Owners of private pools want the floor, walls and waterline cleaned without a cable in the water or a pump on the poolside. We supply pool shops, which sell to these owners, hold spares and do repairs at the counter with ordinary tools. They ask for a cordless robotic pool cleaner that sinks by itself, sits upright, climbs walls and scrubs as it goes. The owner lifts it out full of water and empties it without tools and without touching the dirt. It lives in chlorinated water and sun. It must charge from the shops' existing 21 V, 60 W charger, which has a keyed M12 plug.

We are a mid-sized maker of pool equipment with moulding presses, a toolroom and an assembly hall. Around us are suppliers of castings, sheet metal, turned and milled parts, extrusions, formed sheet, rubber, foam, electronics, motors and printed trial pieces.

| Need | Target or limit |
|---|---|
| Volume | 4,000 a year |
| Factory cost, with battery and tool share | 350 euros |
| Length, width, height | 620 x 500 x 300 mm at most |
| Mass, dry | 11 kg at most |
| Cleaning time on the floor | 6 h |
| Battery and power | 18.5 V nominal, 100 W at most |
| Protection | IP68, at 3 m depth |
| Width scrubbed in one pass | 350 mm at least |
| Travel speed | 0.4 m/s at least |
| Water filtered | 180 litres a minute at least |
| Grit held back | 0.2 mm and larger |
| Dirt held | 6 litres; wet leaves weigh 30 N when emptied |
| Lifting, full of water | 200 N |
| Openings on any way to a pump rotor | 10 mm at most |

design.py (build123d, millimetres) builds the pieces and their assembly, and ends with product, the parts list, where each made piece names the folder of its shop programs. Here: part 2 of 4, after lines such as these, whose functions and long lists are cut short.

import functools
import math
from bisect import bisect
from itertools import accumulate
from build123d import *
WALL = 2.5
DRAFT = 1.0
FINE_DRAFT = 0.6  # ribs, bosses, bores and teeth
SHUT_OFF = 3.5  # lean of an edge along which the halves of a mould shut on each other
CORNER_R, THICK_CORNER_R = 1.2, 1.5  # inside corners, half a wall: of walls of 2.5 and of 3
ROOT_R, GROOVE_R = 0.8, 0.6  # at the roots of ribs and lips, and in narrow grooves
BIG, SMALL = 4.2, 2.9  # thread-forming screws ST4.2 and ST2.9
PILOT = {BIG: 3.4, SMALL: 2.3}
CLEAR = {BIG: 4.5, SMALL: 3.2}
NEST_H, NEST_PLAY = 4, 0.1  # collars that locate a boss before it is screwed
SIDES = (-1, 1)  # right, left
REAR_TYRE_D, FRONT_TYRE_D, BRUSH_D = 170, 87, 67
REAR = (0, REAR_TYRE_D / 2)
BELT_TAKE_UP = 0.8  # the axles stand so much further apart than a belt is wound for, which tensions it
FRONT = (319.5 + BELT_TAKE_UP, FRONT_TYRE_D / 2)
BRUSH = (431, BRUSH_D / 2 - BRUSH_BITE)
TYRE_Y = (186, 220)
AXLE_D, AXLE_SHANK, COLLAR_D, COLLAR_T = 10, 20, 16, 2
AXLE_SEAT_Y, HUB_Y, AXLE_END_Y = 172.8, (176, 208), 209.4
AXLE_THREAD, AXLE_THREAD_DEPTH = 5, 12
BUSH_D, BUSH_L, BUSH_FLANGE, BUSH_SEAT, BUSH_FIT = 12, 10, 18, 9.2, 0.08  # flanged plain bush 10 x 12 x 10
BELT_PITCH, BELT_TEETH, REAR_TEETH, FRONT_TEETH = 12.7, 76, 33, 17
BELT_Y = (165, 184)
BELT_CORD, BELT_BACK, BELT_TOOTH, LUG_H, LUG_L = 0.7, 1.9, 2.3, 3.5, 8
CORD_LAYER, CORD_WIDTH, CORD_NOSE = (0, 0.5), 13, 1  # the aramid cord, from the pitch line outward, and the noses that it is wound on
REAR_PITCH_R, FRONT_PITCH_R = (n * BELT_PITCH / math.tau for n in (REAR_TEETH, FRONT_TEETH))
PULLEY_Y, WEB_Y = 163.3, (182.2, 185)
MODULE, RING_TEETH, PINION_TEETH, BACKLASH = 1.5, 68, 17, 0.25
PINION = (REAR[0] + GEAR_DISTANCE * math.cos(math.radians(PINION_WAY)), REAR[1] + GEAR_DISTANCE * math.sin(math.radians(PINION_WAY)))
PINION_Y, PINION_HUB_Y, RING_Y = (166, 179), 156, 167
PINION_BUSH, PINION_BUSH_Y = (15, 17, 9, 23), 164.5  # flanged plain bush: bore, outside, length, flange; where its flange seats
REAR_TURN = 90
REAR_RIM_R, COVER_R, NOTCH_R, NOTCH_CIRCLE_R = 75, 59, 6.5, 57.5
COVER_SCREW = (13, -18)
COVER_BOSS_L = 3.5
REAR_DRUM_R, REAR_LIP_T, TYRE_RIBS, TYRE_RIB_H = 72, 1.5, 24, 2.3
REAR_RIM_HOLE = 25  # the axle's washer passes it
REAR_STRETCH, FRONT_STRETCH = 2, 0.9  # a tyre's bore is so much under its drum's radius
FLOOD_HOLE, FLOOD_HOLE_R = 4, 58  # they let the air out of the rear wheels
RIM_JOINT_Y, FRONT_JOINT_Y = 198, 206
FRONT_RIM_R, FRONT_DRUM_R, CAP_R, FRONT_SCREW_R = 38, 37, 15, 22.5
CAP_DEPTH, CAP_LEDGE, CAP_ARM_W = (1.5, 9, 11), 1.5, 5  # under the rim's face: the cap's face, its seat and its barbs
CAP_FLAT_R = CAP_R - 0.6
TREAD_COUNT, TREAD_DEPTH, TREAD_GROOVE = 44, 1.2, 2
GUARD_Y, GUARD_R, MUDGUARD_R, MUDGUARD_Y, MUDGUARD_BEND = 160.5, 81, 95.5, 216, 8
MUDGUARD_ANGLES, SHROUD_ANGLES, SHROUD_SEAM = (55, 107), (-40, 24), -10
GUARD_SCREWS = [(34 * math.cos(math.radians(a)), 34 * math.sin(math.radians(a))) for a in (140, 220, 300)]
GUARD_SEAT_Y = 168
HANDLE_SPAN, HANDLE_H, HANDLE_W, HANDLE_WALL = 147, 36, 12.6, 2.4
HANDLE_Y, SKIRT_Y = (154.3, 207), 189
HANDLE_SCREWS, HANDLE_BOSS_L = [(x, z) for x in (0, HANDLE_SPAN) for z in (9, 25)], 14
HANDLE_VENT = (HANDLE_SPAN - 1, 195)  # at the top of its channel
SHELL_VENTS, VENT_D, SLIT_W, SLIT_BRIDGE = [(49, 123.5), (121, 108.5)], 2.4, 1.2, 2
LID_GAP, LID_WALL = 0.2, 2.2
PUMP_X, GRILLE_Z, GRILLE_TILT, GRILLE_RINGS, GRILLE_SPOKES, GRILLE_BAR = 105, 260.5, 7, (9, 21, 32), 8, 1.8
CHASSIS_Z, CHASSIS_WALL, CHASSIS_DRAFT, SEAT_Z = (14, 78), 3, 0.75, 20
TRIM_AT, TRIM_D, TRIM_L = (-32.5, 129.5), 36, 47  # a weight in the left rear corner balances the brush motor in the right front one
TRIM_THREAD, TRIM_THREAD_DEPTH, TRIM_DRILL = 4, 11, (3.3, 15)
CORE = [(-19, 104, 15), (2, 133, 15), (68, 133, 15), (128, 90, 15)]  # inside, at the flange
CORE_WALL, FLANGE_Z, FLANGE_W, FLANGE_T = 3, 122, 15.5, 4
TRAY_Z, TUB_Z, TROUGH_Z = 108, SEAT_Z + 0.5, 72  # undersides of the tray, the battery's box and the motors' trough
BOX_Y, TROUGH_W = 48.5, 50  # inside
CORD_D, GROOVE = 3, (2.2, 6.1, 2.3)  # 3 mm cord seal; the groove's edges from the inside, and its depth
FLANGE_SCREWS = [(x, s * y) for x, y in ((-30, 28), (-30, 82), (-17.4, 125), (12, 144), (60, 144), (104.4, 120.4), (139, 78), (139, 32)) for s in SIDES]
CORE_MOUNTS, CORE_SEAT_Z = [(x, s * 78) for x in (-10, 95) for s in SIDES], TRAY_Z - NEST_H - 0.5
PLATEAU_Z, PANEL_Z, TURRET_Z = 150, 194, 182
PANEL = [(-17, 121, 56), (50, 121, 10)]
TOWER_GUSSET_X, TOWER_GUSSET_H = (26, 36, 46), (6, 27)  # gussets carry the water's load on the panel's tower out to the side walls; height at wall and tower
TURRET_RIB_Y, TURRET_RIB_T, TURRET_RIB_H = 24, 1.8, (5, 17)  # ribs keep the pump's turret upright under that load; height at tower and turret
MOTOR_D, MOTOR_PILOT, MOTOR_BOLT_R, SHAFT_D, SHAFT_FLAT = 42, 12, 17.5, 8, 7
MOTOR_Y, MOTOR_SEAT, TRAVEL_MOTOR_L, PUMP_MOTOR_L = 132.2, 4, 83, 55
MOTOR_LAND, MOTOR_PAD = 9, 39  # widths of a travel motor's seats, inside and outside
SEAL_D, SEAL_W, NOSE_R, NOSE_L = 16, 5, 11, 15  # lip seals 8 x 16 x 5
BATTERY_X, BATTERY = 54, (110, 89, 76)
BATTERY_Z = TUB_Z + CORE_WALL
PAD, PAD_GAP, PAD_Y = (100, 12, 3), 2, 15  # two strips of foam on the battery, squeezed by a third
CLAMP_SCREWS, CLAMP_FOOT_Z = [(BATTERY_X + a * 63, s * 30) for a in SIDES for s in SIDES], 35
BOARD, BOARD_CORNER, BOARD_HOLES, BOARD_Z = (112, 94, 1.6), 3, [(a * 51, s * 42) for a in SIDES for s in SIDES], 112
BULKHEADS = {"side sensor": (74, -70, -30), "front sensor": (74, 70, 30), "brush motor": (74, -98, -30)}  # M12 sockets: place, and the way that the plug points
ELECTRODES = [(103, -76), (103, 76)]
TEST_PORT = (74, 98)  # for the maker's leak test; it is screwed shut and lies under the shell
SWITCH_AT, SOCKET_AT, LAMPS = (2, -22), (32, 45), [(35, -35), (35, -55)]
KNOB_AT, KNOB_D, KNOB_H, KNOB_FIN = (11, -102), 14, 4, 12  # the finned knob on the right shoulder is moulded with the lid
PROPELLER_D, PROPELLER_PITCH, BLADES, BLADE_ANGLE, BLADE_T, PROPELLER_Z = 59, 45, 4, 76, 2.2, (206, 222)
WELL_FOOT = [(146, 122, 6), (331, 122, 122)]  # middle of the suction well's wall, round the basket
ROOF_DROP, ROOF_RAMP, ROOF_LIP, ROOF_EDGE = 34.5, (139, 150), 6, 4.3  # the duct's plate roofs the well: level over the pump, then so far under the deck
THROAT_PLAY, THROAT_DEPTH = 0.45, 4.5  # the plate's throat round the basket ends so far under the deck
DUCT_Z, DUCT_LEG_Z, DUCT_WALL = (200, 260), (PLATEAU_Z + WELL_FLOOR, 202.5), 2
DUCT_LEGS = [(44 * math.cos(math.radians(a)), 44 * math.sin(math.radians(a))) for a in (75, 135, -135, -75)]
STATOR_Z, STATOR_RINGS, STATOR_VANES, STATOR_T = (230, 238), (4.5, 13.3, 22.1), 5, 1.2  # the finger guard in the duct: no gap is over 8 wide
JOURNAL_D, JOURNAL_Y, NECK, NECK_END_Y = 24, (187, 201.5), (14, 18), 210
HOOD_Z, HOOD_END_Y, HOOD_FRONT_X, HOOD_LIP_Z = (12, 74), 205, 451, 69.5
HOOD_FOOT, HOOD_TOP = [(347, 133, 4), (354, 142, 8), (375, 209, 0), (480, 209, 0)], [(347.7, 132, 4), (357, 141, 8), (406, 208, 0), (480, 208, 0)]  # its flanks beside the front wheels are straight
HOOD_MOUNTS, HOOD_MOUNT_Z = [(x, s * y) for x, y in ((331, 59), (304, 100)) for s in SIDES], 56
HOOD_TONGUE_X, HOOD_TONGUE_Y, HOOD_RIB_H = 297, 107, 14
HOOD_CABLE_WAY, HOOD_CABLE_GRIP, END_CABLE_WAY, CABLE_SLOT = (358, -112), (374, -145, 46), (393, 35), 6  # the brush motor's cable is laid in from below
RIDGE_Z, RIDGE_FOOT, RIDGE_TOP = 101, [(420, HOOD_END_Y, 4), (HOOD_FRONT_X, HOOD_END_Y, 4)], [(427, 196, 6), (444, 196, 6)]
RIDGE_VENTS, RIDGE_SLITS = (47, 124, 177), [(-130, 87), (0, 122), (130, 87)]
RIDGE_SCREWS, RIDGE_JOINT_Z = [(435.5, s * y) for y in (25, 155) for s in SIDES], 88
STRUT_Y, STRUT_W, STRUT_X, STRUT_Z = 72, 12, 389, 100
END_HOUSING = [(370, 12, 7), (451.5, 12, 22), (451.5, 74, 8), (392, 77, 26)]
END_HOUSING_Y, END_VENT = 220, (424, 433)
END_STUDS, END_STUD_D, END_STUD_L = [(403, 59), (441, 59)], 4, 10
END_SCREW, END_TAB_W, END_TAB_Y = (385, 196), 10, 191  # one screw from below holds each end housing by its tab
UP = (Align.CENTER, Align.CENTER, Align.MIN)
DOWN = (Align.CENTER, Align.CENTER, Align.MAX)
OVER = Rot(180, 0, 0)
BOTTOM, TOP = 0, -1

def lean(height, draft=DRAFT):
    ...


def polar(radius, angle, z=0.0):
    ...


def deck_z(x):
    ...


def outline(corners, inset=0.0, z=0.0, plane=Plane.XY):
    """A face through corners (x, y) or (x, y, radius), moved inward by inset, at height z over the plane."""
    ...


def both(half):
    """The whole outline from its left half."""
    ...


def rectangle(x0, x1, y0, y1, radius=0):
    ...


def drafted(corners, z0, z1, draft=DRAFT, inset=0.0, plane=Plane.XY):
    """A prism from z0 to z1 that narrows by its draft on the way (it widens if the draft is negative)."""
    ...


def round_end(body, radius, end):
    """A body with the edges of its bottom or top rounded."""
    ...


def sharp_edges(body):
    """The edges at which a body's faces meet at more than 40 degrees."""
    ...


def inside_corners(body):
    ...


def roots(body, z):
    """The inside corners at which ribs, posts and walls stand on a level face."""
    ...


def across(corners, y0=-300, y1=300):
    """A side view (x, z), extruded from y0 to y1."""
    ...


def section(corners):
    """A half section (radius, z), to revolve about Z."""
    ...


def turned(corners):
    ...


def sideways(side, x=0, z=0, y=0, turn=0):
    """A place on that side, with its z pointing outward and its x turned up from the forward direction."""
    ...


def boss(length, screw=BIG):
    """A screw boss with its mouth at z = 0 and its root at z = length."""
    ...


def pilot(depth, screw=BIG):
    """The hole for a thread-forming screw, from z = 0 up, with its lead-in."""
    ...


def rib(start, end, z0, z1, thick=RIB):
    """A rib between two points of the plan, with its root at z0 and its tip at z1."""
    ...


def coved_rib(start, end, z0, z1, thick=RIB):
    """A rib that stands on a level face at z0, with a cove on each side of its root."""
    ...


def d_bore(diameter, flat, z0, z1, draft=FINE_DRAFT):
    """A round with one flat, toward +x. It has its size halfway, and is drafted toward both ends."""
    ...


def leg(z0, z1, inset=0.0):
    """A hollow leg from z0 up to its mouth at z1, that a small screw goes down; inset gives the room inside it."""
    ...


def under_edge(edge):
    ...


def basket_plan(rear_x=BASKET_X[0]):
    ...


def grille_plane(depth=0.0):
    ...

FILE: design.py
def make_trim_weight():
    with BuildPart() as weight:
        Cylinder(TRIM_D / 2, TRIM_L, align=UP)
        Cylinder(TRIM_THREAD / 2, TRIM_THREAD_DEPTH, align=UP, mode=Mode.SUBTRACT)
        Cylinder(TRIM_DRILL[0] / 2, TRIM_DRILL[1], align=UP, mode=Mode.SUBTRACT)
    return weight.part


def guard_cup(inset=0.0):
    top = GUARD_SEAT_Y + WALL - inset
    return turned([(0, GUARD_Y), (7.5 - inset, GUARD_Y), (7.3 - inset, top), (0, top)])


@functools.cache
def make_right_guard():
    """Its x and y are forward and up from the rear axle."""
    plate = GUARD_Y + 2.2
    mudguard = [(GUARD_R - 5, GUARD_Y), (MUDGUARD_R, GUARD_Y, MUDGUARD_BEND), (MUDGUARD_R - 0.6, MUDGUARD_Y, 0.8), (MUDGUARD_R - 2.6, MUDGUARD_Y), (MUDGUARD_R - 3.2, plate, 5.5), (GUARD_R - 5, plate)]
    shroud = [(GUARD_R - 5, plate), (GUARD_R - 5, GUARD_Y + 1), (GUARD_R - 0.3, GUARD_Y + 1), (GUARD_R - 0.55, BELT_Y[1] + 0.5), (GUARD_R - 2.55, BELT_Y[1] + 0.5), (GUARD_R - 2.8, plate, CORNER_R)]
    with BuildPart() as guard:
        with BuildSketch(Plane.XY.offset(GUARD_Y)):
            Circle(GUARD_R)
            with Locations((0, CHASSIS_Z[0] + 6 - REAR[1])):
                Rectangle(200, 40, align=(Align.CENTER, Align.MAX), mode=Mode.SUBTRACT)
            Circle(18, mode=Mode.SUBTRACT)  # the axle's boss
            with Locations((PINION[0] - REAR[0], PINION[1] - REAR[1])):
                Circle(PINION_BUSH[3] / 2 + 0.5, mode=Mode.SUBTRACT)  # the pinion's bearing
        extrude(amount=plate - GUARD_Y)
        with Locations(*GUARD_SCREWS):
            add(guard_cup())
        fillet(roots(guard.part, plate), CORNER_R)
        for corners, (start, end) in ((mudguard, MUDGUARD_ANGLES), (shroud, SHROUD_ANGLES)):
            add(turned(corners) & drafted([(0, 0), *(tuple(polar(150, math.radians(a)))[:2] for a in (start, end))], GUARD_Y, MUDGUARD_Y))
        with Locations(Rot(0, 0, SHROUD_SEAM)):  # the seam across the shroud
            add(drafted([(GUARD_R - 0.7, -0.3), (GUARD_R + 1, -0.9), (GUARD_R + 1, 0.9), (GUARD_R - 0.7, 0.3)], plate, BELT_Y[1] + 1, -FINE_DRAFT), mode=Mode.SUBTRACT)
        with Locations(*GUARD_SCREWS):
            add(guard_cup(WALL), mode=Mode.SUBTRACT)
            Hole(CLEAR[BIG] / 2, 200)
    return guard.part


def make_left_guard():
    return mirror(make_right_guard(), Plane.XZ)


def handle_bar(depth=0.0):
    """The C-shaped bar, depth under its outside."""
    half, start, out = HANDLE_W / 2, HANDLE_Y[0] - 4, HANDLE_Y[1]
    plan = [(-half, start), (half, start), (half, out - HANDLE_W, 7), (HANDLE_SPAN - half, out - HANDLE_W, 7), (HANDLE_SPAN - half, start), (HANDLE_SPAN + half, start), (HANDLE_SPAN + half, out, 20), (-half, out, 14)]
    return drafted(plan, 0, HANDLE_H - depth, FINE_DRAFT, depth)


def handle_channel(depth):
    """The channel inside the bar; it ends at a cross wall behind the bosses of each arm."""
    return handle_bar(depth) & drafted(rectangle(-20, 170, HANDLE_Y[0] + HANDLE_BOSS_L + depth, 230), 0, HANDLE_H, FINE_DRAFT)


def arm_root(x, depth=HANDLE_WALL):
    """The room round an arm's bosses, which is open toward the chassis and below."""
    half, root = HANDLE_W / 2 - depth - 0.3, HANDLE_Y[0]
    return drafted(rectangle(x - half, x + half, -2, HANDLE_H - depth, 1), 1 - root, depth - HANDLE_WALL - root - HANDLE_BOSS_L, FINE_DRAFT, plane=Plane.XZ)


@functools.cache
def make_left_side_handle():
    """Its origin lies on the middle plane, level with the foot of its rear arm."""
    root = HANDLE_Y[0]
    skirt = [(-30.6, -24, 3), (152.2, -39, 3), (152.8, 0), (152.5, 20), (0, 27), (-30.6, 20, 5), (-31, 0)]
    wedge = [(SKIRT_Y - 1.1, -40), (SKIRT_Y + 1.1, -40), (SKIRT_Y + 1.6, 0), (SKIRT_Y + 1.1, 40), (SKIRT_Y - 1.1, 40), (SKIRT_Y - 1.6, 0)]
    plate = Solid.extrude(outline(wedge, 0, -40, Plane.YZ), (220, 0, 0))
    rim = across([(-40, -40), (-28.2, -40), (-27.7, 0), (-28.2, 40), (-40, 40)])  # along the skirt's rear edge, but not its lower one
    with BuildPart() as handle:
        add(handle_bar())
        fillet(handle.edges().group_by(Axis.Z)[-1], 2.5)
        split(bisect_by=Plane.XZ.offset(-root), keep=Keep.BOTTOM)
        add([across(skirt) & plate, across(skirt) & plate.moved(Pos(0, 2, 0)) & rim])
        rooms = (handle_channel(HANDLE_WALL) - rib((-20, SKIRT_Y), (170, SKIRT_Y), HANDLE_H, 0, 3.2)).solids()
        rooms = [room.fillet(THICK_CORNER_R, sharp_edges(room).filter_by_position(Axis.Z, 1, HANDLE_H - 5)) for room in rooms]
        add([round_end(room, CORNER_R, TOP) for room in rooms], mode=Mode.SUBTRACT)
        add([arm_root(x) for x in (0, HANDLE_SPAN)], mode=Mode.SUBTRACT)
        with Locations(*(sideways(1, x, z, root) for x, z in HANDLE_SCREWS)):
            add([boss(HANDLE_BOSS_L + 1), rib((-BIG, 0), (BIG, 0), HANDLE_BOSS_L + 1, 0, 6.6)])
            add(pilot(HANDLE_BOSS_L), mode=Mode.SUBTRACT)
        with Locations((*HANDLE_VENT, HANDLE_H)):
            Cylinder(VENT_D / 2, HANDLE_WALL + 1, align=DOWN, mode=Mode.SUBTRACT)
    return handle.part


def make_right_side_handle():
    return mirror(make_left_side_handle(), Plane.XZ)


# ---------------------------------------------------------------- hood


def hood_body(depth=0.0):
    """The hood's solid, depth under its outside; it runs on past the front."""
    body = Solid.make_loft([outline(both(HOOD_FOOT), depth, HOOD_Z[0]).outer_wire(), outline(both(HOOD_TOP), depth, HOOD_Z[1] - depth).outer_wire()], ruled=True)
    return body & drafted(rectangle(300, 490, -HOOD_END_Y, HOOD_END_Y), HOOD_Z[0], HOOD_Z[1], FINE_DRAFT if depth else 0, depth)


def under_tongue():
    """The room behind the middle of the rear wall, from the cable's slot to as far on the left."""
    return drafted(rectangle(250, HOOD_FOOT[0][0] + 1.4, HOOD_CABLE_WAY[1], -HOOD_CABLE_WAY[1]), HOOD_Z[1] - WALL, HOOD_Z[0], -SHUT_OFF)


def hood_cable_slot():
    """It runs up the rear wall and into the roof."""
    x, y = HOOD_CABLE_WAY
    return drafted(rectangle(HOOD_FOOT[0][0] - 5, x + CABLE_SLOT / 2, y - CABLE_SLOT / 2, y + CABLE_SLOT / 2, 2), HOOD_Z[1], HOOD_Z[0], -SHUT_OFF)


def end_tab():
    """The right end housing's tab, in that housing's frame."""
    x, low = END_SCREW[0] - BRUSH[0], HOOD_Z[0] - BRUSH[1]
    return drafted(rectangle(x - END_TAB_W / 2, x + END_TAB_W / 2, low, low + LID_WALL), HOOD_END_Y, END_TAB_Y, FINE_DRAFT)


END_TAB_Z = HOOD_Z[0] + lean(HOOD_END_Y - END_SCREW[1], FINE_DRAFT), HOOD_Z[0] + LID_WALL - lean(HOOD_END_Y - END_SCREW[1], FINE_DRAFT)  # at its screw


def neck_plan(play=0.0):
    """The flatted neck of a roller journal."""
    w, h = NECK[0] / 2 + play, NECK[1] / 2 + play
    return rectangle(-w, w, -h, h, 3 + play)


def neck_slot():
    w = NECK[0] / 2 + 0.15
    return across([(BRUSH[0] - w - 0.4, 0), (BRUSH[0] + w + 0.4, 0), (BRUSH[0] + w, BRUSH[1] + NECK[1] / 2 + 0.15, 3), (BRUSH[0] - w, BRUSH[1] + NECK[1] / 2 + 0.15, 3)])


def hood_front():
    """What lies ahead of the hood's front edge."""
    return across([(BRUSH[0] - 4, 0), (500, 0), (500, 90), (HOOD_FRONT_X - 0.3, 90), (HOOD_FRONT_X + 0.5, 26, 20)])


def make_hood():
    top, ceiling = HOOD_Z[1], HOOD_Z[1] - WALL
    with BuildPart() as hood:
        add(hood_body())
        add(round_end(hood_body(WALL) - across(rectangle(HOOD_FRONT_X - WALL, 500, HOOD_LIP_Z, 90)), CORNER_R, TOP), mode=Mode.SUBTRACT)
        add([hood_front(), neck_slot()], mode=Mode.SUBTRACT)
        # the tongue that is screwed to the chassis; the wall under it leans outward
        foot, tip = HOOD_FOOT[0][0], HOOD_TONGUE_X
        add(across([(foot, HOOD_Z[0]), (foot + 1.5, HOOD_Z[0]), (foot + 1.5, top), (tip, top), (tip, ceiling), (foot - 0.7, ceiling, CORNER_R)], -HOOD_TONGUE_Y, HOOD_TONGUE_Y))
        add(across([(foot, HOOD_Z[0]), (foot + 1, HOOD_Z[0]), (foot + 1, ceiling), (foot - 0.7, ceiling)]) & under_tongue())
        extrude(outline(both(WELL_FOOT), -WALL, ceiling), WALL, dir=(0, 0, 1), mode=Mode.SUBTRACT)
        with Locations(*((x, y, HOOD_MOUNT_Z) for x, y in HOOD_MOUNTS)):
            add(boss(ceiling - HOOD_MOUNT_Z + 1) - pilot(ceiling - HOOD_MOUNT_Z))
        fillet(hood.edges(Select.NEW).filter_by(GeomType.CIRCLE).filter_by(Edge.is_interior).filter_by(lambda edge: edge.radius > BIG), ROOT_R)
        # a rib over each boss carries the hood's overhang
        for x, y in HOOD_MOUNTS:
            profile = across([(x - 6, top - 1), (x + 70, top - 1), (x + 70, top + 2), (foot + 6, top + HOOD_RIB_H), (foot - 12, top + HOOD_RIB_H), (x - 6, top + 6)])
            add(rib((x - 5, y), (380 if abs(y) > STRUT_Y else 392, y), top - 1, top + HOOD_RIB_H + 1) & profile)
        cap_posts = [Pos(x, y, RIDGE_JOINT_Z) * OVER for x, y in RIDGE_SCREWS]  # posts for the hood cap
        add([leg(0, RIDGE_JOINT_Z - ceiling).moved(post) for post in cap_posts])
        fillet(roots(hood.part, top), ROOT_R)
        with Locations(*cap_posts):
            add(leg(0, RIDGE_JOINT_Z - ceiling, 2), mode=Mode.SUBTRACT)
            Cylinder(CLEAR[SMALL] / 2, 2, align=UP, mode=Mode.SUBTRACT)
        # two ribs that pinch the brush motor's cable
        x, y, z = HOOD_CABLE_GRIP
        add([rib((x + s * 1.5, y), (x + s * 9, y), ceiling + 1, z - 5) for s in SIDES])
        # vanes that stiffen the roof and lead the water inward
        add([coved_rib((HOOD_TOP[0][0] + 1, s * y0), (394, s * y1), ceiling, 52) for y0, y1 in ((20, 30), (70, 100)) for s in SIDES])
        # for each end housing: two studs, a notch for its tab, and a boss over the tab
        r, (x, y), seat = END_STUD_D / 2, END_SCREW, END_TAB_Z[1]
        with Locations(*(sideways(s, *stud, HOOD_END_Y) for stud in END_STUDS for s in SIDES)):
            add(turned([(0, -1), (r, -1), (r - lean(END_STUD_L, FINE_DRAFT), END_STUD_L - 0.6), (r - 0.6, END_STUD_L), (0, END_STUD_L)]))
        add([(boss(40, SMALL) - pilot(22, SMALL)).moved(Pos(x, s * y, seat)) & hood_body(WALL / 2) for s in SIDES])
        way_x, way_z = END_CABLE_WAY
        for s in SIDES:
            add(across(rectangle(x - END_TAB_W / 2 - 0.3, way_x, 0, seat + 0.3), *sorted((s * (HOOD_END_Y - 4), s * HOOD_END_Y))), mode=Mode.SUBTRACT)
        # slots for the brush motor's cable
        add(across(rectangle(way_x - CABLE_SLOT / 2, way_x + CABLE_SLOT / 2, 0, way_z + CABLE_SLOT / 2, 2), -HOOD_END_Y, 4 - HOOD_END_Y), mode=Mode.SUBTRACT)
        add(hood_cable_slot(), mode=Mode.SUBTRACT)
    return hood.part


def ridge_body(depth=0.0):
    """The ridge on the hood with its two struts, depth under its outside."""
    low = HOOD_Z[1]
    ridge = Solid.make_loft([outline(both(RIDGE_FOOT), depth, low).outer_wire(), outline(both(RIDGE_TOP), depth, RIDGE_Z - depth).outer_wire()], ruled=True)
    struts = [drafted(rectangle(STRUT_X, BRUSH[0] + 4, s * STRUT_Y - STRUT_W / 2, s * STRUT_Y + STRUT_W / 2, 4.5), low, STRUT_Z - depth, 2, depth) for s in SIDES]
    rounded = [part.fillet(max(radius - depth, 0.6), part.edges().group_by(Axis.Z)[-1]) for part, radius in zip([ridge, *struts], (5, 3, 3))]
    return rounded[0].fuse(*rounded[1:])


def ridge_slits():
    return [Solid.make_box(12, length, 1.2, Plane((HOOD_FRONT_X - 6, y - length / 2, HOOD_Z[1]))) for y, length in RIDGE_SLITS]


def make_hood_cap():
    height = RIDGE_Z - RIDGE_JOINT_Z
    with BuildPart() as cap:
        add(ridge_body())
        add([ridge_body(LID_WALL), *ridge_slits()], mode=Mode.SUBTRACT)
        with Locations(*((x, y, RIDGE_JOINT_Z) for x, y in RIDGE_SCREWS)):
            add(boss(height - 1, SMALL) - pilot(height - LID_WALL, SMALL))
        with BuildSketch(Plane.XY.offset(RIDGE_Z)):  # air vents
            with Locations(*((RIDGE_SCREWS[0][0] - 1, s * y) for y in RIDGE_VENTS for s in SIDES)):
                Rectangle(1.6, 7)
        extrude(amount=-3, mode=Mode.SUBTRACT)
    return cap.part


def end_housing_body(depth=0.0):
    body = drafted([(x - BRUSH[0], z - BRUSH[1], r) for x, z, r in END_HOUSING], HOOD_END_Y, END_HOUSING_Y - depth, 2, depth)
    return body.fillet(6 - depth, body.edges().group_by(Axis.Z)[-1])


def end_vent():
    """A notch in the top of the right end housing's rim, which lets the air out."""
    return drafted(rectangle(END_VENT[0] - BRUSH[0], END_VENT[1] - BRUSH[0], HOOD_Z[1] - BRUSH[1] - 4, 60), HOOD_END_Y, HOOD_END_Y + SLIT_W)


@functools.cache
def make_right_end_housing():
    """Its x and y are forward and up from the brush's axis."""
    floor = END_HOUSING_Y - LID_WALL
    with BuildPart() as housing:
        add(end_housing_body())
        add(end_housing_body(LID_WALL), mode=Mode.SUBTRACT)
        # the socket that locks the roller's neck in the hood's slot, open to the rear for the cable
        socket = drafted(neck_plan(2.2), floor + 0.5, HOOD_END_Y + 0.5, FINE_DRAFT) - drafted(neck_plan(0.1), floor + 1, HOOD_END_Y, -FINE_DRAFT)
        add(socket - drafted(rectangle(-15, 0, -3, 3), floor + 1, HOOD_END_Y, -DRAFT))
        # sleeves for the hood's studs, and the tab that is screwed on
        r, length = END_STUD_D / 2 + NEST_PLAY, floor - HOOD_END_Y
        with Locations(*((x - BRUSH[0], z - BRUSH[1], HOOD_END_Y) for x, z in END_STUDS)):
            add(turned([(r + 0.5, 0), (r + 1.6, 0), (r + 1.6 + lean(length, FINE_DRAFT), length + 0.5), (r - lean(length, FINE_DRAFT), length + 0.5), (r, 0.6)]))
        fillet(roots(housing.part, floor), ROOT_R)
        add(end_tab())
        with Locations((END_SCREW[0] - BRUSH[0], HOOD_Z[0] - BRUSH[1], END_SCREW[1])):
            Cylinder(CLEAR[SMALL] / 2, 6, rotation=(90, 0, 0), mode=Mode.SUBTRACT)
        add(end_vent(), mode=Mode.SUBTRACT)
    return housing.part


def make_left_end_housing():
    return mirror(make_right_end_housing(), Plane.XZ)


# ---------------------------------------------------------------- wheels and belts


def gear_wire(teeth, tip_r, root_r, thin, z):
    """Involute teeth of 20 degrees, the first one on +x; thin is taken off each tooth at the pitch circle."""
    pitch_r, pressure = MODULE * teeth / 2, math.radians(20)
    base_r = pitch_r * math.cos(pressure)
    involute = lambda r: math.tan(a := math.acos(min(base_r / r, 1))) - a
    half = lambda r: (math.pi * MODULE / 2 - thin) / (2 * pitch_r) + involute(pitch_r) - involute(r)
    radii = [root_r + (tip_r - root_r) * k / 5 for k in range(6)]
    edges, step = [], math.tau / teeth
    for k in range(teeth):
        rising = [polar(r, k * step - half(r), z) for r in radii]
        falling = [polar(r, k * step + half(r), z) for r in radii[::-1]]
        edges += [Edge.make_spline(rising, parameters=list(range(6))), Edge.make_three_point_arc(rising[-1], polar(tip_r, k * step, z), falling[0]), Edge.make_spline(falling, parameters=list(range(6)))]
        edges.append(Edge.make_three_point_arc(falling[-1], polar(root_r, (k + 0.5) * step, z), polar(root_r, (k + 1) * step - half(root_r), z)))
    return Wire(edges)


def gear(teeth, tip_r, root_r, thin, z0, z1):
    """Teeth that are full at z0 and drafted toward z1."""
    less = lean(z1 - z0, FINE_DRAFT)
    return Solid.make_loft([gear_wire(teeth, tip_r, root_r, thin, z0), gear_wire(teeth, tip_r - less, root_r - less, thin + 2.2 * less, z1)], ruled=True)


def belt_grooves(pitch_r, teeth, z0, z1):
    """A pulley's grooves, the first one on +x, which widen from z0 to z1."""
    r = pitch_r - BELT_CORD
    groove = drafted([(r - BELT_TOOTH - 0.5, -2.5), (r + 1, -3.9), (r + 1, 3.9), (r - BELT_TOOTH - 0.5, 2.5)], z0, z1, -FINE_DRAFT)
    return [groove.rotate(Axis.Z, 360 * k / teeth) for k in range(teeth)]


def wheel_hub():
    """The hub, with a seat for a flanged bush at each end."""
    (a, b), r, middle = HUB_Y, (BUSH_D - BUSH_FIT) / 2, sum(WEB_Y) / 2
    return turned([(r + 0.4, a), (r + 2.8, a), (r + 3, middle), (r + 2.5, b), (r + 0.4, b), (r, b - 1.5), (r, b - BUSH_SEAT), (r - 0.5, b - BUSH_SEAT), (r - 0.8, a + BUSH_SEAT), (r, a + BUSH_SEAT), (r, a + 1.5)])


def make_rear_pulley():
    r, (web, face) = REAR_PITCH_R - BELT_CORD, WEB_Y
    ring_r = MODULE * RING_TEETH / 2
    slope = lean(web - PULLEY_Y, FINE_DRAFT)
    with BuildPart() as pulley:
        # toothed drum with a lead-in that draws the belt tight, web and flange
        revolve(section([(r - 5.2, PULLEY_Y), (r - slope - 1.2, PULLEY_Y), (r - slope, BELT_Y[0]), (r, BELT_Y[1] + 0.3), (REAR_RIM_R + 1, BELT_Y[1] + 0.3), (REAR_RIM_R + 1, TYRE_Y[0]), (r - 3, TYRE_Y[0]), (r - 4, face), (BUSH_D / 2 + 1, face), (BUSH_D / 2 + 1, web), (r - 5.2 - slope, web)]), Axis.Z)
        add(belt_grooves(REAR_PITCH_R, REAR_TEETH, BELT_Y[1] + 0.3, PULLEY_Y), mode=Mode.SUBTRACT)
        # the ring gear; a gap of it lies on +x
        ring = turned([(0, RING_Y), (ring_r + 4, RING_Y), (ring_r + 4 + slope, web), (0, web)])
        add(ring - gear(RING_TEETH, ring_r + 1.3 * MODULE, ring_r - 0.8 * MODULE, -BACKLASH - 0.15, RING_Y, web))
        add(wheel_hub())
        add([rib((BUSH_D / 2 + 1.5, 0), (48, 0), face - 1, RIM_JOINT_Y - 2, 1.8).rotate(Axis.Z, a) for a in range(30, 390, 60)])
        with Locations((0, 0, RIM_JOINT_Y)), PolarLocations(NOTCH_CIRCLE_R, 3):
            add(boss(RIM_JOINT_Y - face + 0.5) - pilot(RIM_JOINT_Y - face), rotation=(180, 0, 0))
        with Locations((0, 0, web)), PolarLocations(FLOOD_HOLE_R, 6, 30):
            Cylinder(FLOOD_HOLE / 2, face - web, align=UP, mode=Mode.SUBTRACT)
    return pulley.part


def cover_plan(play):
    """The hub cover's outline, with its six notches."""
    with BuildSketch() as plan:
        Circle(COVER_R + play)
        with PolarLocations(NOTCH_CIRCLE_R, 6):
            Circle(NOTCH_R - play, mode=Mode.SUBTRACT)
    return plan.sketch.face()


def rim_well(inset=0.0):
    """The well that a screw goes down to the pulley."""
    r = 6.2 - inset
    return turned([(0, RIM_JOINT_Y + 1.2 * inset), (r, RIM_JOINT_Y + 1.2 * inset), (r + lean(20, FINE_DRAFT), TYRE_Y[1]), (0, TYRE_Y[1])])


def make_rear_rim():
    inner, face = TYRE_Y
    r, lip, recess, slope = REAR_DRUM_R, face - REAR_LIP_T, face - LID_WALL, lean(face - inner, FINE_DRAFT)
    plan = cover_plan(0.25)
    with BuildPart() as rim:
        revolve(section([(r - WALL, inner), (r - slope, inner), (r, lip), (REAR_RIM_R, lip), (REAR_RIM_R, face, 0.6), (REAR_RIM_HOLE / 2, face), (REAR_RIM_HOLE / 2, recess - LID_WALL), (COVER_R + 3, recess - LID_WALL), (COVER_R + 5, face - WALL), (r - WALL - slope, face - WALL)]), Axis.Z)
        with PolarLocations(0, TYRE_RIBS):  # ribs that key the tyre
            add(rib((r - 1.5, 0), (r + TYRE_RIB_H, 0), lip, inner + 2, 1.4))
        extrude(plan.moved(Pos(0, 0, recess)), LID_WALL, dir=(0, 0, 1), mode=Mode.SUBTRACT)
        with PolarLocations(NOTCH_CIRCLE_R, 3):
            add(rim_well().split(Plane.XY.offset(recess - 1), Keep.BOTTOM))
            add(rim_well(2), mode=Mode.SUBTRACT)
            Hole(CLEAR[BIG] / 2, 230)
        with Locations((*COVER_SCREW, 0)):  # a sunk boss for the cover's screw
            add(turned([(0, recess - 16), (SMALL, recess - 16), (SMALL + 0.2, recess - 6), (7, recess - 6), (7.2, recess - 1), (0, recess - 1)]))
            add(turned([(0, recess - 14), (PILOT[SMALL] / 2 - 0.12, recess - 14), (PILOT[SMALL] / 2, recess - 3.5), (5, recess - 3.5), (5.2, recess), (0, recess)]), mode=Mode.SUBTRACT)
    return rim.part


def make_hub_cover():
    face = TYRE_Y[1]
    plan = cover_plan(0)
    with BuildPart() as cover:
        extrude(plan.moved(Pos(0, 0, face - LID_WALL)), LID_WALL, dir=(0, 0, 1))
        chamfer(cover.edges().group_by(Axis.Z)[-1], 0.8)
        with Locations((0, 0, face - LID_WALL)):  # the sprue is cut off at this pad, which stands free in the rim's centre hole
            Cone(1.8, 2, COVER_BOSS_L, align=DOWN)
        with Locations(COVER_SCREW):
            add(turned([(0, face - LID_WALL - COVER_BOSS_L), (4.75, face - LID_WALL - COVER_BOSS_L), (4.9, face - 1), (0, face - 1)]))
            add(turned([(0, face - 8), (CLEAR[SMALL] / 2, face - 8), (CLEAR[SMALL] / 2, face - 3.7), (3.3, face - 3.7), (3.5, face), (0, face)]), mode=Mode.SUBTRACT)
    return cover.part

def make_rear_tyre():
    """Closed-cell EVA foam, which takes up no water and keeps its size. Its bore is drawn unstretched."""
    bore, r, (a, b) = REAR_DRUM_R - REAR_STRETCH, REAR_TYRE_D / 2, TYRE_Y
    with BuildPart() as tyre:
        revolve(section([(bore, a), (r - 0.3, a, 3), (r, (a + b) / 2), (r - 0.3, b, 3), (REAR_RIM_R - 0.2, b), (REAR_RIM_R - 0.4, b - REAR_LIP_T), (bore, b - REAR_LIP_T), (bore - 0.2, (a + b) / 2)]), Axis.Z)
        with PolarLocations(0, TYRE_RIBS):  # grooves for the rim's ribs
            add([drafted(rectangle(bore - 2, REAR_DRUM_R + TYRE_RIB_H - 0.2, -0.9, 0.9), (a + b) / 2, end, -FINE_DRAFT) for end in (a, b)], mode=Mode.SUBTRACT)
    return tyre.part


def make_pinion():
    """Its hub is the journal that runs in the bush of the core's tub."""
    pitch_r, (a, b), r = MODULE * PINION_TEETH / 2, PINION_Y, PINION_BUSH[0] / 2 - 0.05
    with BuildPart() as pinion:
        add(gear(PINION_TEETH, pitch_r + MODULE, pitch_r - 1.25 * MODULE, BACKLASH / 2, a, b))
        revolve(section([(6.3, b), (8.9, b), (8.7, a + 3), (6.5, a + 3)]), Axis.Z, mode=Mode.SUBTRACT)  # cored to an even wall
        revolve(section([(0, PINION_HUB_Y), (r - 0.7, PINION_HUB_Y), (r - 0.09, PINION_HUB_Y + 0.8), (r, a), (0, a)]), Axis.Z)
        add(d_bore(SHAFT_D + 0.05, SHAFT_FLAT + 0.05, PINION_HUB_Y, b), mode=Mode.SUBTRACT)
    return pinion.part


def front_posts():
    """Where the front pulley's posts meet the rim's bosses, looking inward."""
    return [Pos(polar(FRONT_SCREW_R, math.radians(a), FRONT_JOINT_Y)) * OVER for a in (0, 120, 240)]


def make_front_pulley():
    r, (web, face) = FRONT_PITCH_R - BELT_CORD, WEB_Y
    flange, slope = BELT_Y[0] - 0.2, lean(face - PULLEY_Y, FINE_DRAFT)
    with BuildPart() as pulley:
        revolve(section([(r - 5, PULLEY_Y - 0.3), (FRONT_RIM_R + 0.5, PULLEY_Y - 0.3), (FRONT_RIM_R + 0.5, flange), (r, flange), (r - slope, face), (BUSH_D / 2 + 1, face), (BUSH_D / 2 + 1, web), (r - 5 - slope, web)]), Axis.Z)
        add(belt_grooves(FRONT_PITCH_R, FRONT_TEETH, flange, face), mode=Mode.SUBTRACT)
        add(wheel_hub())
        add([rib((BUSH_D / 2 + 1.5, 0), (26, 0), face - 1, face + 10, 1.8).rotate(Axis.Z, a) for a in (60, 180, 300)])
        with Locations(*front_posts()):
            add(leg(0, FRONT_JOINT_Y - web))
        fillet(roots(pulley.part, face) + roots(pulley.part, web), ROOT_R)
        with Locations(*front_posts()):
            add(leg(0, FRONT_JOINT_Y - web, 2), mode=Mode.SUBTRACT)
            Cylinder(CLEAR[SMALL] / 2, 2, align=UP, mode=Mode.SUBTRACT)
    return pulley.part


def make_front_rim():
    inner, face = WEB_Y[1], TYRE_Y[1]
    slope, (_, seat, under) = lean(face - inner, FINE_DRAFT), (face - depth for depth in CAP_DEPTH)
    with BuildPart() as rim:
        revolve(section([(FRONT_DRUM_R - WALL, inner), (FRONT_DRUM_R - slope, inner), (FRONT_DRUM_R, face - 1.2), (FRONT_RIM_R, face - 1.2), (FRONT_RIM_R, face, 0.5), (CAP_R + lean(face - seat, FINE_DRAFT), face, 1), (CAP_R, seat), (CAP_R - CAP_LEDGE, seat), (CAP_R - CAP_LEDGE, under), (CAP_R + 1.9, under), (CAP_R + 2.1, face - WALL, CORNER_R), (FRONT_DRUM_R - WALL - slope, face - WALL, CORNER_R)]), Axis.Z)
        with Locations((0, 0, FRONT_JOINT_Y)), PolarLocations(FRONT_SCREW_R, 3):
            add(boss(face - 1 - FRONT_JOINT_Y, SMALL) - pilot(face - WALL - FRONT_JOINT_Y, SMALL))
    return rim.part


def make_centre_cap():
    """Two arms snap under the rim's ledge; a blade beside the small flat lifts it out."""
    top, foot, catch = (TYRE_Y[1] - depth for depth in CAP_DEPTH)
    r, back, half = CAP_R - 0.1, CAP_R - CAP_LEDGE - 0.35, CAP_ARM_W / 2
    arm = [(back - 1.1, catch - 2.2), (back - 0.2, catch - 2.2), (back + 0.75, catch - 0.7), (back + 0.75, catch - 0.2), (back, catch + 0.1), (back, top - 1), (back - 1.3, top - 1)]
    with BuildPart() as cap:
        revolve(section([(0, top), (r + lean(top - foot, FINE_DRAFT), top, 0.6), (r, foot + 0.8), (r - 0.3, foot), (r - 1.6, foot), (r - 1.8, top - 2), (0, top - 2)]), Axis.Z)
        with PolarLocations(0, 2):
            add(drafted(rectangle(r - 4, r + 2, -half - 1.4, half + 1.4), foot, top - 2), mode=Mode.SUBTRACT)
            add(across(arm, -half, half))
        add(across(rectangle(CAP_FLAT_R, r + 1, foot, top)), mode=Mode.SUBTRACT)
    return cap.part


def make_front_tyre():
    """Soft TPE of 50 Shore A, for grip on wet tile. Centred on its own middle plane. The tread is a herringbone between two rows of shoulder bars. Its bore is drawn unstretched."""
    r, half, bore = FRONT_TYRE_D / 2, (TYRE_Y[1] - 1.2 - TYRE_Y[0]) / 2, FRONT_DRUM_R - FRONT_STRETCH
    line = [(1.5, -half - 1), (2, -8), (-4, 0), (2, 8), (1.5, half + 1)]
    slot = lambda w, x: outline([(y + w / 2, z) for y, z in line] + [(y - w / 2, z) for y, z in line[::-1]], 0, x, Plane.YZ).outer_wire()
    body = lambda less: turned([(bore - less, -half), (r - 1.2 - less, -half, 2.5), (r - less, -8), (r - less, 8), (r - 1.2 - less, half, 2.5), (bore - less, half)])
    with BuildPart() as tyre:
        add(body(0))
        groove = Solid.make_loft([slot(0.1, r - 2.6), slot(TREAD_GROOVE + 2, r + 0.8)], ruled=True) - body(TREAD_DEPTH)
        add([groove.rotate(Axis.Z, 360 * k / TREAD_COUNT) for k in range(TREAD_COUNT)], mode=Mode.SUBTRACT)
        revolve([section([(r - 0.9, z - 0.3), (r + 1, z - 0.9), (r + 1, z + 0.9), (r - 0.9, z + 0.3)]) for z in (-9, 9)], Axis.Z, mode=Mode.SUBTRACT)
    return tyre.part


BELT_FRONT = (FRONT[0] - BELT_TAKE_UP, FRONT[1])  # the belt is drawn as it is wound, so it lies a little inside both pulleys
BELT_SPAN = math.dist(REAR, BELT_FRONT)
BELT_WAY, BELT_TAPER = math.atan2(BELT_FRONT[1] - REAR[1], BELT_FRONT[0] - REAR[0]), math.asin((REAR_PITCH_R - FRONT_PITCH_R) / BELT_SPAN)
BELT_TOP, BELT_RUN = BELT_WAY + math.pi / 2 - BELT_TAPER, BELT_SPAN * math.cos(BELT_TAPER)  # where the upper run leaves the pulleys; a run's length
FRONT_WRAP, REAR_WRAP = FRONT_PITCH_R * (math.pi - 2 * BELT_TAPER), REAR_PITCH_R * (math.pi + 2 * BELT_TAPER)
BELT_LENGTH = 2 * BELT_RUN + FRONT_WRAP + REAR_WRAP
BELT_START = (BELT_TOP - math.radians(REAR_TURN)) * REAR_PITCH_R  # the first tooth lies in the rear pulley's first groove
FRONT_TURN = math.degrees(BELT_TOP - (BELT_START - BELT_RUN) % BELT_PITCH / FRONT_PITCH_R)


def on_belt(s):
    """The point of the pitch line, s along it from the start of the upper run, and the direction that is outward there."""
    s, low = s % BELT_LENGTH, BELT_TOP - FRONT_WRAP / FRONT_PITCH_R
    if s < BELT_RUN:
        return Vector(*REAR) + polar(REAR_PITCH_R, BELT_TOP) + polar(s, BELT_TOP - math.pi / 2), BELT_TOP
    if (s := s - BELT_RUN) < FRONT_WRAP:
        return Vector(*BELT_FRONT) + polar(FRONT_PITCH_R, BELT_TOP - s / FRONT_PITCH_R), BELT_TOP - s / FRONT_PITCH_R
    if (s := s - FRONT_WRAP) < BELT_RUN:
        return Vector(*BELT_FRONT) + polar(FRONT_PITCH_R, low) + polar(s, low - math.pi / 2), low
    angle = low - (s - BELT_RUN) / REAR_PITCH_R
    return Vector(*REAR) + polar(REAR_PITCH_R, angle), angle


def belt_loop(out):
    """The face inside a line that runs so far outside the pitch line."""
    marks = list(accumulate([0, BELT_RUN, FRONT_WRAP / 2, FRONT_WRAP / 2, BELT_RUN, REAR_WRAP / 2]))
    p = [point + polar(out, angle) for point, angle in map(on_belt, marks)]
    return Face(Wire([Edge.make_line(p[0], p[1]), Edge.make_three_point_arc(*p[1:4]), Edge.make_line(p[3], p[4]), Edge.make_three_point_arc(p[4], p[5], p[0])]))


def make_belt_cord():
    """The cord that is wound on the mould's core. Its turns are drawn as one band."""
    with BuildPart() as cord:
        with BuildSketch(Plane.XY.offset((BELT_Y[1] - BELT_Y[0] - CORD_WIDTH) / 2)):
            add(belt_loop(CORD_LAYER[1]))
            add(belt_loop(CORD_LAYER[0]), mode=Mode.SUBTRACT)
        extrude(amount=CORD_WIDTH)
    return cord.part


def make_belt():
    """It is moulded over its cord. Its x and y are the robot's x and z."""
    places = [Pos(point) * Rot(0, 0, math.degrees(angle)) for point, angle in (on_belt(BELT_START + k * BELT_LENGTH / BELT_TEETH / 2) for k in range(2 * BELT_TEETH))]
    mark = outline(rectangle(-BELT_CORD - 0.3, 0.1, -CORD_NOSE / 2, CORD_NOSE / 2))  # a nose of the core leaves it between two teeth
    tooth = outline([(0, -3.2), (0, 3.2), (-BELT_CORD - BELT_TOOTH, 2.1), (-BELT_CORD - BELT_TOOTH, -2.1)])
    lug = outline([(0.5, -LUG_L / 2 - 0.3), (BELT_BACK + LUG_H, -LUG_L / 2 + 0.3), (BELT_BACK + LUG_H, LUG_L / 2 - 0.3), (0.5, LUG_L / 2 + 0.3)])
    with BuildPart() as belt:
        with BuildSketch():
            add(belt_loop(BELT_BACK))
            add(belt_loop(-BELT_CORD), mode=Mode.SUBTRACT)
            add([tooth.moved(place) for place in places[::2]] + [lug.moved(place) for place in places[::4]])
            add([mark.moved(place) for place in places[1::2]], mode=Mode.SUBTRACT)
        extrude(amount=BELT_Y[1] - BELT_Y[0])
        add(make_belt_cord(), mode=Mode.SUBTRACT)
    return belt.part


AXLE_FIT, AXLE_PLAY, AXLE_CHAMFER = 0.1, 0.12, 0.8


def make_axle():
    """z = 0 is the face of its collar that seats on the chassis. The shank is knurled."""
    end, shank, journal = AXLE_END_Y - AXLE_SEAT_Y, (AXLE_D + AXLE_FIT) / 2, (AXLE_D - AXLE_PLAY) / 2
    with BuildPart() as axle:
        revolve(section([(0, -AXLE_SHANK), (shank - AXLE_CHAMFER, -AXLE_SHANK), (shank, AXLE_CHAMFER - AXLE_SHANK), (shank, 0), (COLLAR_D / 2, 0), (COLLAR_D / 2, COLLAR_T), (journal, COLLAR_T), (journal, end - AXLE_CHAMFER), (journal - AXLE_CHAMFER, end), (0, end)]), Axis.Z)
        with Locations((0, 0, end)):
            Hole(AXLE_THREAD / 2, AXLE_THREAD_DEPTH)
            Hole(2.1, AXLE_THREAD_DEPTH + 4)
    return axle.part


# ---------------------------------------------------------------- sealed core and pump


TRAVEL_NOSE_L = PINION_BUSH_Y - MOTOR_Y


def nose(length=NOSE_L):
    """The boss for two lip seals, on a motor's axis; z = 0 is the motor's face."""
    return turned([(0, 1), (NOSE_R + 0.2, 1), (NOSE_R + 0.2 - lean(length, FINE_DRAFT), length), (0, length)])


def bush_seat():
    """A travel motor's boss runs on to the pinion, and carries its bush in line with the motor's pilot."""
    r, end = (PINION_BUSH[1] - BUSH_FIT) / 2, TRAVEL_NOSE_L
    return turned([(0, NOSE_L), (SEAL_D / 2 + 0.3, NOSE_L), (r, end - PINION_BUSH[2] + 1), (r, end - 1), (r + 0.4, end), (0, end)])


def motor_holes():
    """The bore for a motor's pilot and seals, and the holes for its four screws."""
    r = SEAL_D / 2
    bore = turned([(0, -1), (MOTOR_PILOT / 2 + 0.05, -1), (MOTOR_PILOT / 2 + 0.05, MOTOR_SEAT), (r - lean(2 * SEAL_W, FINE_DRAFT) - 0.01, MOTOR_SEAT), (r, NOSE_L - 0.8), (r + 0.3, NOSE_L), (0, NOSE_L)])
    return [bore, *(Solid.make_cylinder(2.15, MOTOR_SEAT + 2, Plane(p - Vector(0, 0, 1))) for p in motor_bolts())]


def motor_bolts():
    return [polar(MOTOR_BOLT_R, math.radians(a)) for a in range(45, 360, 90)]


@functools.cache
def tub_body(depth=0.0):
    """The tub's solid, depth under its outside: a shallow tray with a box for the battery and a trough for the travel motors. It holds little air, so that the robot sinks."""
    plans = (both(CORE), rectangle(-60, 170, -170, 170), rectangle(-50, 160, -BOX_Y, BOX_Y), rectangle(PINION[0] - TROUGH_W / 2, PINION[0] + TROUGH_W / 2, -160, 160))
    whole, tray, box, trough = (drafted(plan, FLANGE_Z, z + depth, inset=depth - CORE_WALL) for plan, z in zip(plans, (TUB_Z - 1, TRAY_Z, TUB_Z, TROUGH_Z)))
    floor = tray.fuse(*(round_end(part, 6 - depth, BOTTOM) for part in (box, trough)))
    body = whole & floor.fillet(THICK_CORNER_R + depth, inside_corners(floor))
    return body.fillet(THICK_CORNER_R + CORE_WALL - depth, sharp_edges(body).filter_by_position(Axis.Z, 0, FLANGE_Z - 1))


def flange(z, thick):
    return drafted(both(CORE), z, z + thick, inset=-FLANGE_W)


def make_core_tub():
    floor, under = BATTERY_Z, FLANGE_Z - FLANGE_T
    motors = [sideways(s, *PINION, MOTOR_Y) for s in SIDES]
    with BuildPart() as tub:
        add(tub_body())
        add(flange(FLANGE_Z, 0.3 - FLANGE_T))
        add(Solid.make_loft([outline(both(CORE), inset, z).outer_wire() for inset, z in ((lean(FLANGE_T - 0.3) - FLANGE_W, under + 0.3), (0, under))], ruled=True))
        fillet(inside_corners(tub.part), THICK_CORNER_R)
        add(tub_body(CORE_WALL), mode=Mode.SUBTRACT)
        add(drafted(both(CORE), FLANGE_Z, FLANGE_Z - GROOVE[2], 3, -GROOVE[1]) - drafted(both(CORE), FLANGE_Z, FLANGE_Z - GROOVE[2], -3, -GROOVE[0]), mode=Mode.SUBTRACT)
        with Locations(*((x, y, FLANGE_Z) for x, y in FLANGE_SCREWS)):
            add(turned([(0, -16), (BIG - 0.2, -16), (BIG, -1), (0, -1)]))
            add(pilot(14), rotation=(180, 0, 0), mode=Mode.SUBTRACT)
        # upright seats for the travel motors: two lands inside, a pad outside
        for s in SIDES:
            add([across(rectangle(x - MOTOR_LAND / 2, x + MOTOR_LAND / 2, TROUGH_Z + CORE_WALL, PINION[1] + 18), *sorted((s * MOTOR_Y, s * (MOTOR_Y + 2)))) for x in (PINION[0] + bolt.X for bolt in motor_bolts()[:2])])
            add(across(rectangle(PINION[0] - MOTOR_PAD / 2, PINION[0] + MOTOR_PAD / 2, PINION[1] - MOTOR_PAD / 2, under + 1, 3), *sorted((s * (MOTOR_Y + 1.5), s * (MOTOR_Y + MOTOR_SEAT)))))
        with Locations(*motors):
            add(nose(TRAVEL_NOSE_L))
            add([*motor_holes(), bush_seat()], mode=Mode.SUBTRACT)
        # blind bosses: those that stand in the collars of the chassis's posts, and those for the battery clamp
        with Locations(*((x, y, CORE_SEAT_Z) for x, y in CORE_MOUNTS)):
            add(turned([(0, 0), (BIG, 0), (BIG + lean(NEST_H + 2, FINE_DRAFT), NEST_H + 2), (BIG - 0.1, 17), (0, 17)]))
            add(pilot(14.5), mode=Mode.SUBTRACT)
        with Locations(*((x, y, CLAMP_FOOT_Z) for x, y in CLAMP_SCREWS)):
            add(boss(CLAMP_FOOT_Z - floor + 1, SMALL) - pilot(CLAMP_FOOT_Z - floor, SMALL), rotation=(180, 0, 0))
        # ribs that locate the battery
        x, y = BATTERY[0] / 2 + 0.3, BATTERY[1] / 2 + 0.3
        with Locations((BATTERY_X, 0)):
            add([rib((s * x, 0), (s * (x + 10), 0), floor - 1, floor + 12) for s in SIDES] + [rib((a * 40, s * y), (a * 40, s * BOX_Y), floor - 1, floor + 12) for a in SIDES for s in SIDES])
    return tub.part


def core_lid_body(depth=0.0):
    """The lid's solid, depth under its outside: a low dome, the control panel's tower and the pump motor's turret."""
    low = round_end(drafted(both(CORE), FLANGE_Z, PLATEAU_Z - depth, inset=depth - CORE_WALL), THICK_CORNER_R, TOP)
    panel = round_end(drafted(both(PANEL), PANEL_Z - depth, PLATEAU_Z - 8, -DRAFT, depth), THICK_CORNER_R, TOP)
    body = low.fuse(panel)
    r, top = MOTOR_D / 2 + 0.3 + CORE_WALL - depth, TURRET_Z + MOTOR_SEAT * (1 - depth / CORE_WALL)
    turret = turned([(0, PLATEAU_Z - 8), (r + 0.45, PLATEAU_Z - 8), (r, top), (0, top)]).moved(Pos(PUMP_X, 0, 0))
    knob = turned([(0, PANEL_Z - 5), (KNOB_D / 2 + 0.2 - depth, PANEL_Z - 5), (KNOB_D / 2 - depth, PANEL_Z + KNOB_H - depth, 1), (0, PANEL_Z + KNOB_H - depth)]).moved(Pos(KNOB_AT))
    return body.fillet(THICK_CORNER_R, inside_corners(body)).fuse(turret, knob)


def panel_holes():
    """Place, diameter and level of each part that passes the lid."""
    return [(SWITCH_AT, 16.2, PANEL_Z), (SOCKET_AT, 12.2, PANEL_Z), *((p, 8.2, PANEL_Z) for p in LAMPS), *((p[:2], 16.2, PLATEAU_Z) for p in BULKHEADS.values()), *((p, 4.3, PLATEAU_Z) for p in ELECTRODES)]


def tower_gusset():
    """A gusset on the ledge between the tower's end and the side wall; x runs outward."""
    tower, wall = PANEL[1][1], CORE[1][1]
    toe, top = (PLATEAU_Z + height for height in TOWER_GUSSET_H)
    return rib((tower - 5, 0), (wall, 0), PLATEAU_Z - 1, top + 1) & across([(0, FLANGE_Z), (wall, FLANGE_Z), (wall, toe), (tower + CORE_WALL, top), (0, top)])


def turret_rib():
    """A rib under the plateau, from the tower past the turret to the front wall."""
    tower, wall, root = PANEL[1][0], CORE[3][0] + 1, PLATEAU_Z - CORE_WALL
    heel, tip = (root - height for height in TURRET_RIB_H)
    return rib((tower + 0.5, 0), (wall, 0), root + 1, tip - 1, TURRET_RIB_T) & across([(tower, PLATEAU_Z), (tower, heel), (PUMP_X - MOTOR_D / 2, tip, 30), (wall + 1, tip), (wall + 1, PLATEAU_Z)])


def make_core_lid():
    with BuildPart() as lid:
        add([core_lid_body(), flange(FLANGE_Z, FLANGE_T)])
        fillet(inside_corners(lid.part).group_by(Axis.Z)[BOTTOM], THICK_CORNER_R)
        with Locations(*(Pos(x, 0, 0) * Rot(0, 0, s * 90) for x in TOWER_GUSSET_X for s in SIDES)):
            add(tower_gusset())
        fillet(roots(lid.part, PLATEAU_Z), ROOT_R)
        add(core_lid_body(CORE_WALL), mode=Mode.SUBTRACT)
        with Locations(*((0, s * TURRET_RIB_Y) for s in SIDES)):
            add(turret_rib())
        fillet(roots(lid.part, PLATEAU_Z - CORE_WALL), ROOT_R)
        with Locations(*((x, y, FLANGE_Z) for x, y in FLANGE_SCREWS)):
            Cylinder(CLEAR[BIG] / 2, FLANGE_T, align=UP, mode=Mode.SUBTRACT)
        with Locations((PUMP_X, 0, TURRET_Z)):
            add(nose())
            add(motor_holes(), mode=Mode.SUBTRACT)
        with Locations(*(Pos(PUMP_X + x, y, PLATEAU_Z) * OVER for x, y in DUCT_LEGS)):  # blind bosses for well and duct
            add(turned([(0, 1), (SMALL + 2, 1), (SMALL + 2, CORE_WALL), (SMALL + 0.5, CORE_WALL, CORNER_R), (SMALL + 0.3, 12.5), (0, 12.5)]))
            add(pilot(10, SMALL), mode=Mode.SUBTRACT)
        with Locations(Pos(*TEST_PORT, PLATEAU_Z) * OVER):
            add(turned([(0, 1), (BIG + 2, 1), (BIG + 2, CORE_WALL), (BIG + 0.2, CORE_WALL, CORNER_R), (BIG, 12), (0, 12)]))
            add(pilot(12), mode=Mode.SUBTRACT)
        add([Solid.make_cylinder(diameter / 2, CORE_WALL, Plane((*at, z - CORE_WALL))) for at, diameter, z in panel_holes()], mode=Mode.SUBTRACT)
        # raised ribs that guard the switch, and the knob's fin
        add([rib((SWITCH_AT[0] - 8, SWITCH_AT[1] + a), (SWITCH_AT[0] - 8, SWITCH_AT[1] + b), PANEL_Z - 1, PANEL_Z + 5, 2) for a, b in ((-40, -13), (13, 40))])
        (x, y), r, top = KNOB_AT, KNOB_D / 2 - 1.5, PANEL_Z + KNOB_H
        add(rib((x - r, y), (x + r, y), top - 1, top + KNOB_FIN, 2) & across([(x - KNOB_D, top - 1), (x + r + 1, top - 1), (x, top + KNOB_FIN - 2, 3), (x - KNOB_D, top + KNOB_FIN - 2)]))
    return lid.part


CLAMP_Z = tuple(BATTERY_Z + BATTERY[2] + PAD_GAP + rise for rise in (0, WALL))


def make_battery_clamp():
    """A plate on four legs that holds the battery down and carries the board."""
    under, top = CLAMP_Z
    x0, x1, half = CLAMP_SCREWS[0][0] - 7, CLAMP_SCREWS[-1][0] + 7, BOARD[1] / 2
    with BuildPart() as clamp:
        extrude(outline(rectangle(x0, x1, -half, half, 8), 0, under), WALL, dir=(0, 0, 1))
        extrude(outline(rectangle(x0 - 5, x0 + 9, -7, 7, 3), 0, under), WALL, dir=(0, 0, 1), mode=Mode.SUBTRACT)  # for the battery's lead
        add([rib((x0 + 16, s * PAD_Y), (x1 - 16, s * PAD_Y), top - 1, top + 4) for s in SIDES])
        with Locations(*CLAMP_SCREWS):
            add(leg(CLAMP_FOOT_Z, top))
            add(leg(CLAMP_FOOT_Z, top, 2), mode=Mode.SUBTRACT)
            Hole(CLEAR[SMALL] / 2, 200)
        with Locations(*((BATTERY_X + x, y, BOARD_Z) for x, y in BOARD_HOLES)):
            add(boss(BOARD_Z - under - 1, SMALL), rotation=(180, 0, 0))
            add(pilot(BOARD_Z - under - 2, SMALL), rotation=(180, 0, 0), mode=Mode.SUBTRACT)
    return clamp.part


def make_main_board():
    with BuildPart() as board:
        with BuildSketch():
            RectangleRounded(BOARD[0], BOARD[1], BOARD_CORNER)
            with Locations(*BOARD_HOLES):
                Circle(CLEAR[SMALL] / 2, mode=Mode.SUBTRACT)
        extrude(amount=BOARD[2])
    return board.part


def helicoid(r0, r1, low, high, start, end):
    """A strip of the propeller's helix from one angle to another; low and high are measured from its middle surface. It is left-handed: turning about +z, it lifts the water."""
    middle = lambda a: sum(PROPELLER_Z) / 2 - PROPELLER_PITCH * a / 360
    angles = [start + (end - start) * k / 8 for k in range(9)]
    return Solid.make_loft([section(rectangle(r0, r1, middle(a) + low, middle(a) + high)).rotate(Axis.Z, a).outer_wire() for a in angles])


def make_propeller():
    """On the pump's axis, at its height in the robot."""
    low, high = PROPELLER_Z
    with BuildPart() as propeller:
        revolve(section([(0, low), (7.3, low), (7.5, low + 1.5), (7.3, high), (0, high)]), Axis.Z)
        with PolarLocations(0, BLADES):
            add(helicoid(6, PROPELLER_D / 2, -BLADE_T / 2, BLADE_T / 2, -BLADE_ANGLE / 2, BLADE_ANGLE / 2))
        add(d_bore(SHAFT_D + 0.05, SHAFT_FLAT + 0.05, low, high), mode=Mode.SUBTRACT)
    return propeller.part


DUCT_TOP = Plane((PUMP_X, 0, GRILLE_Z - 3.6), z_dir=grille_plane().z_dir)
DUCT_R = PROPELLER_D / 2 + 1
DUCT_WAIST_R = DUCT_R - lean(STATOR_Z[0] - DUCT_Z[0] - 8, FINE_DRAFT)


def under_roof(rise=0.0):
    """What lies under the duct's plate, raised so far."""
    edge = [(20, DUCT_Z[0]), (ROOF_RAMP[0], DUCT_Z[0]), *((x, deck_z(x) - ROOF_DROP) for x in (ROOF_RAMP[1], 370))]
    return under_edge([(x, z + rise) for x, z in edge])


def throat(inset=0.0):
    """The room in the throat that the basket passes, which widens upward."""
    return drafted(basket_plan(), PLATEAU_Z, 230, -FINE_DRAFT, inset - THROAT_PLAY)
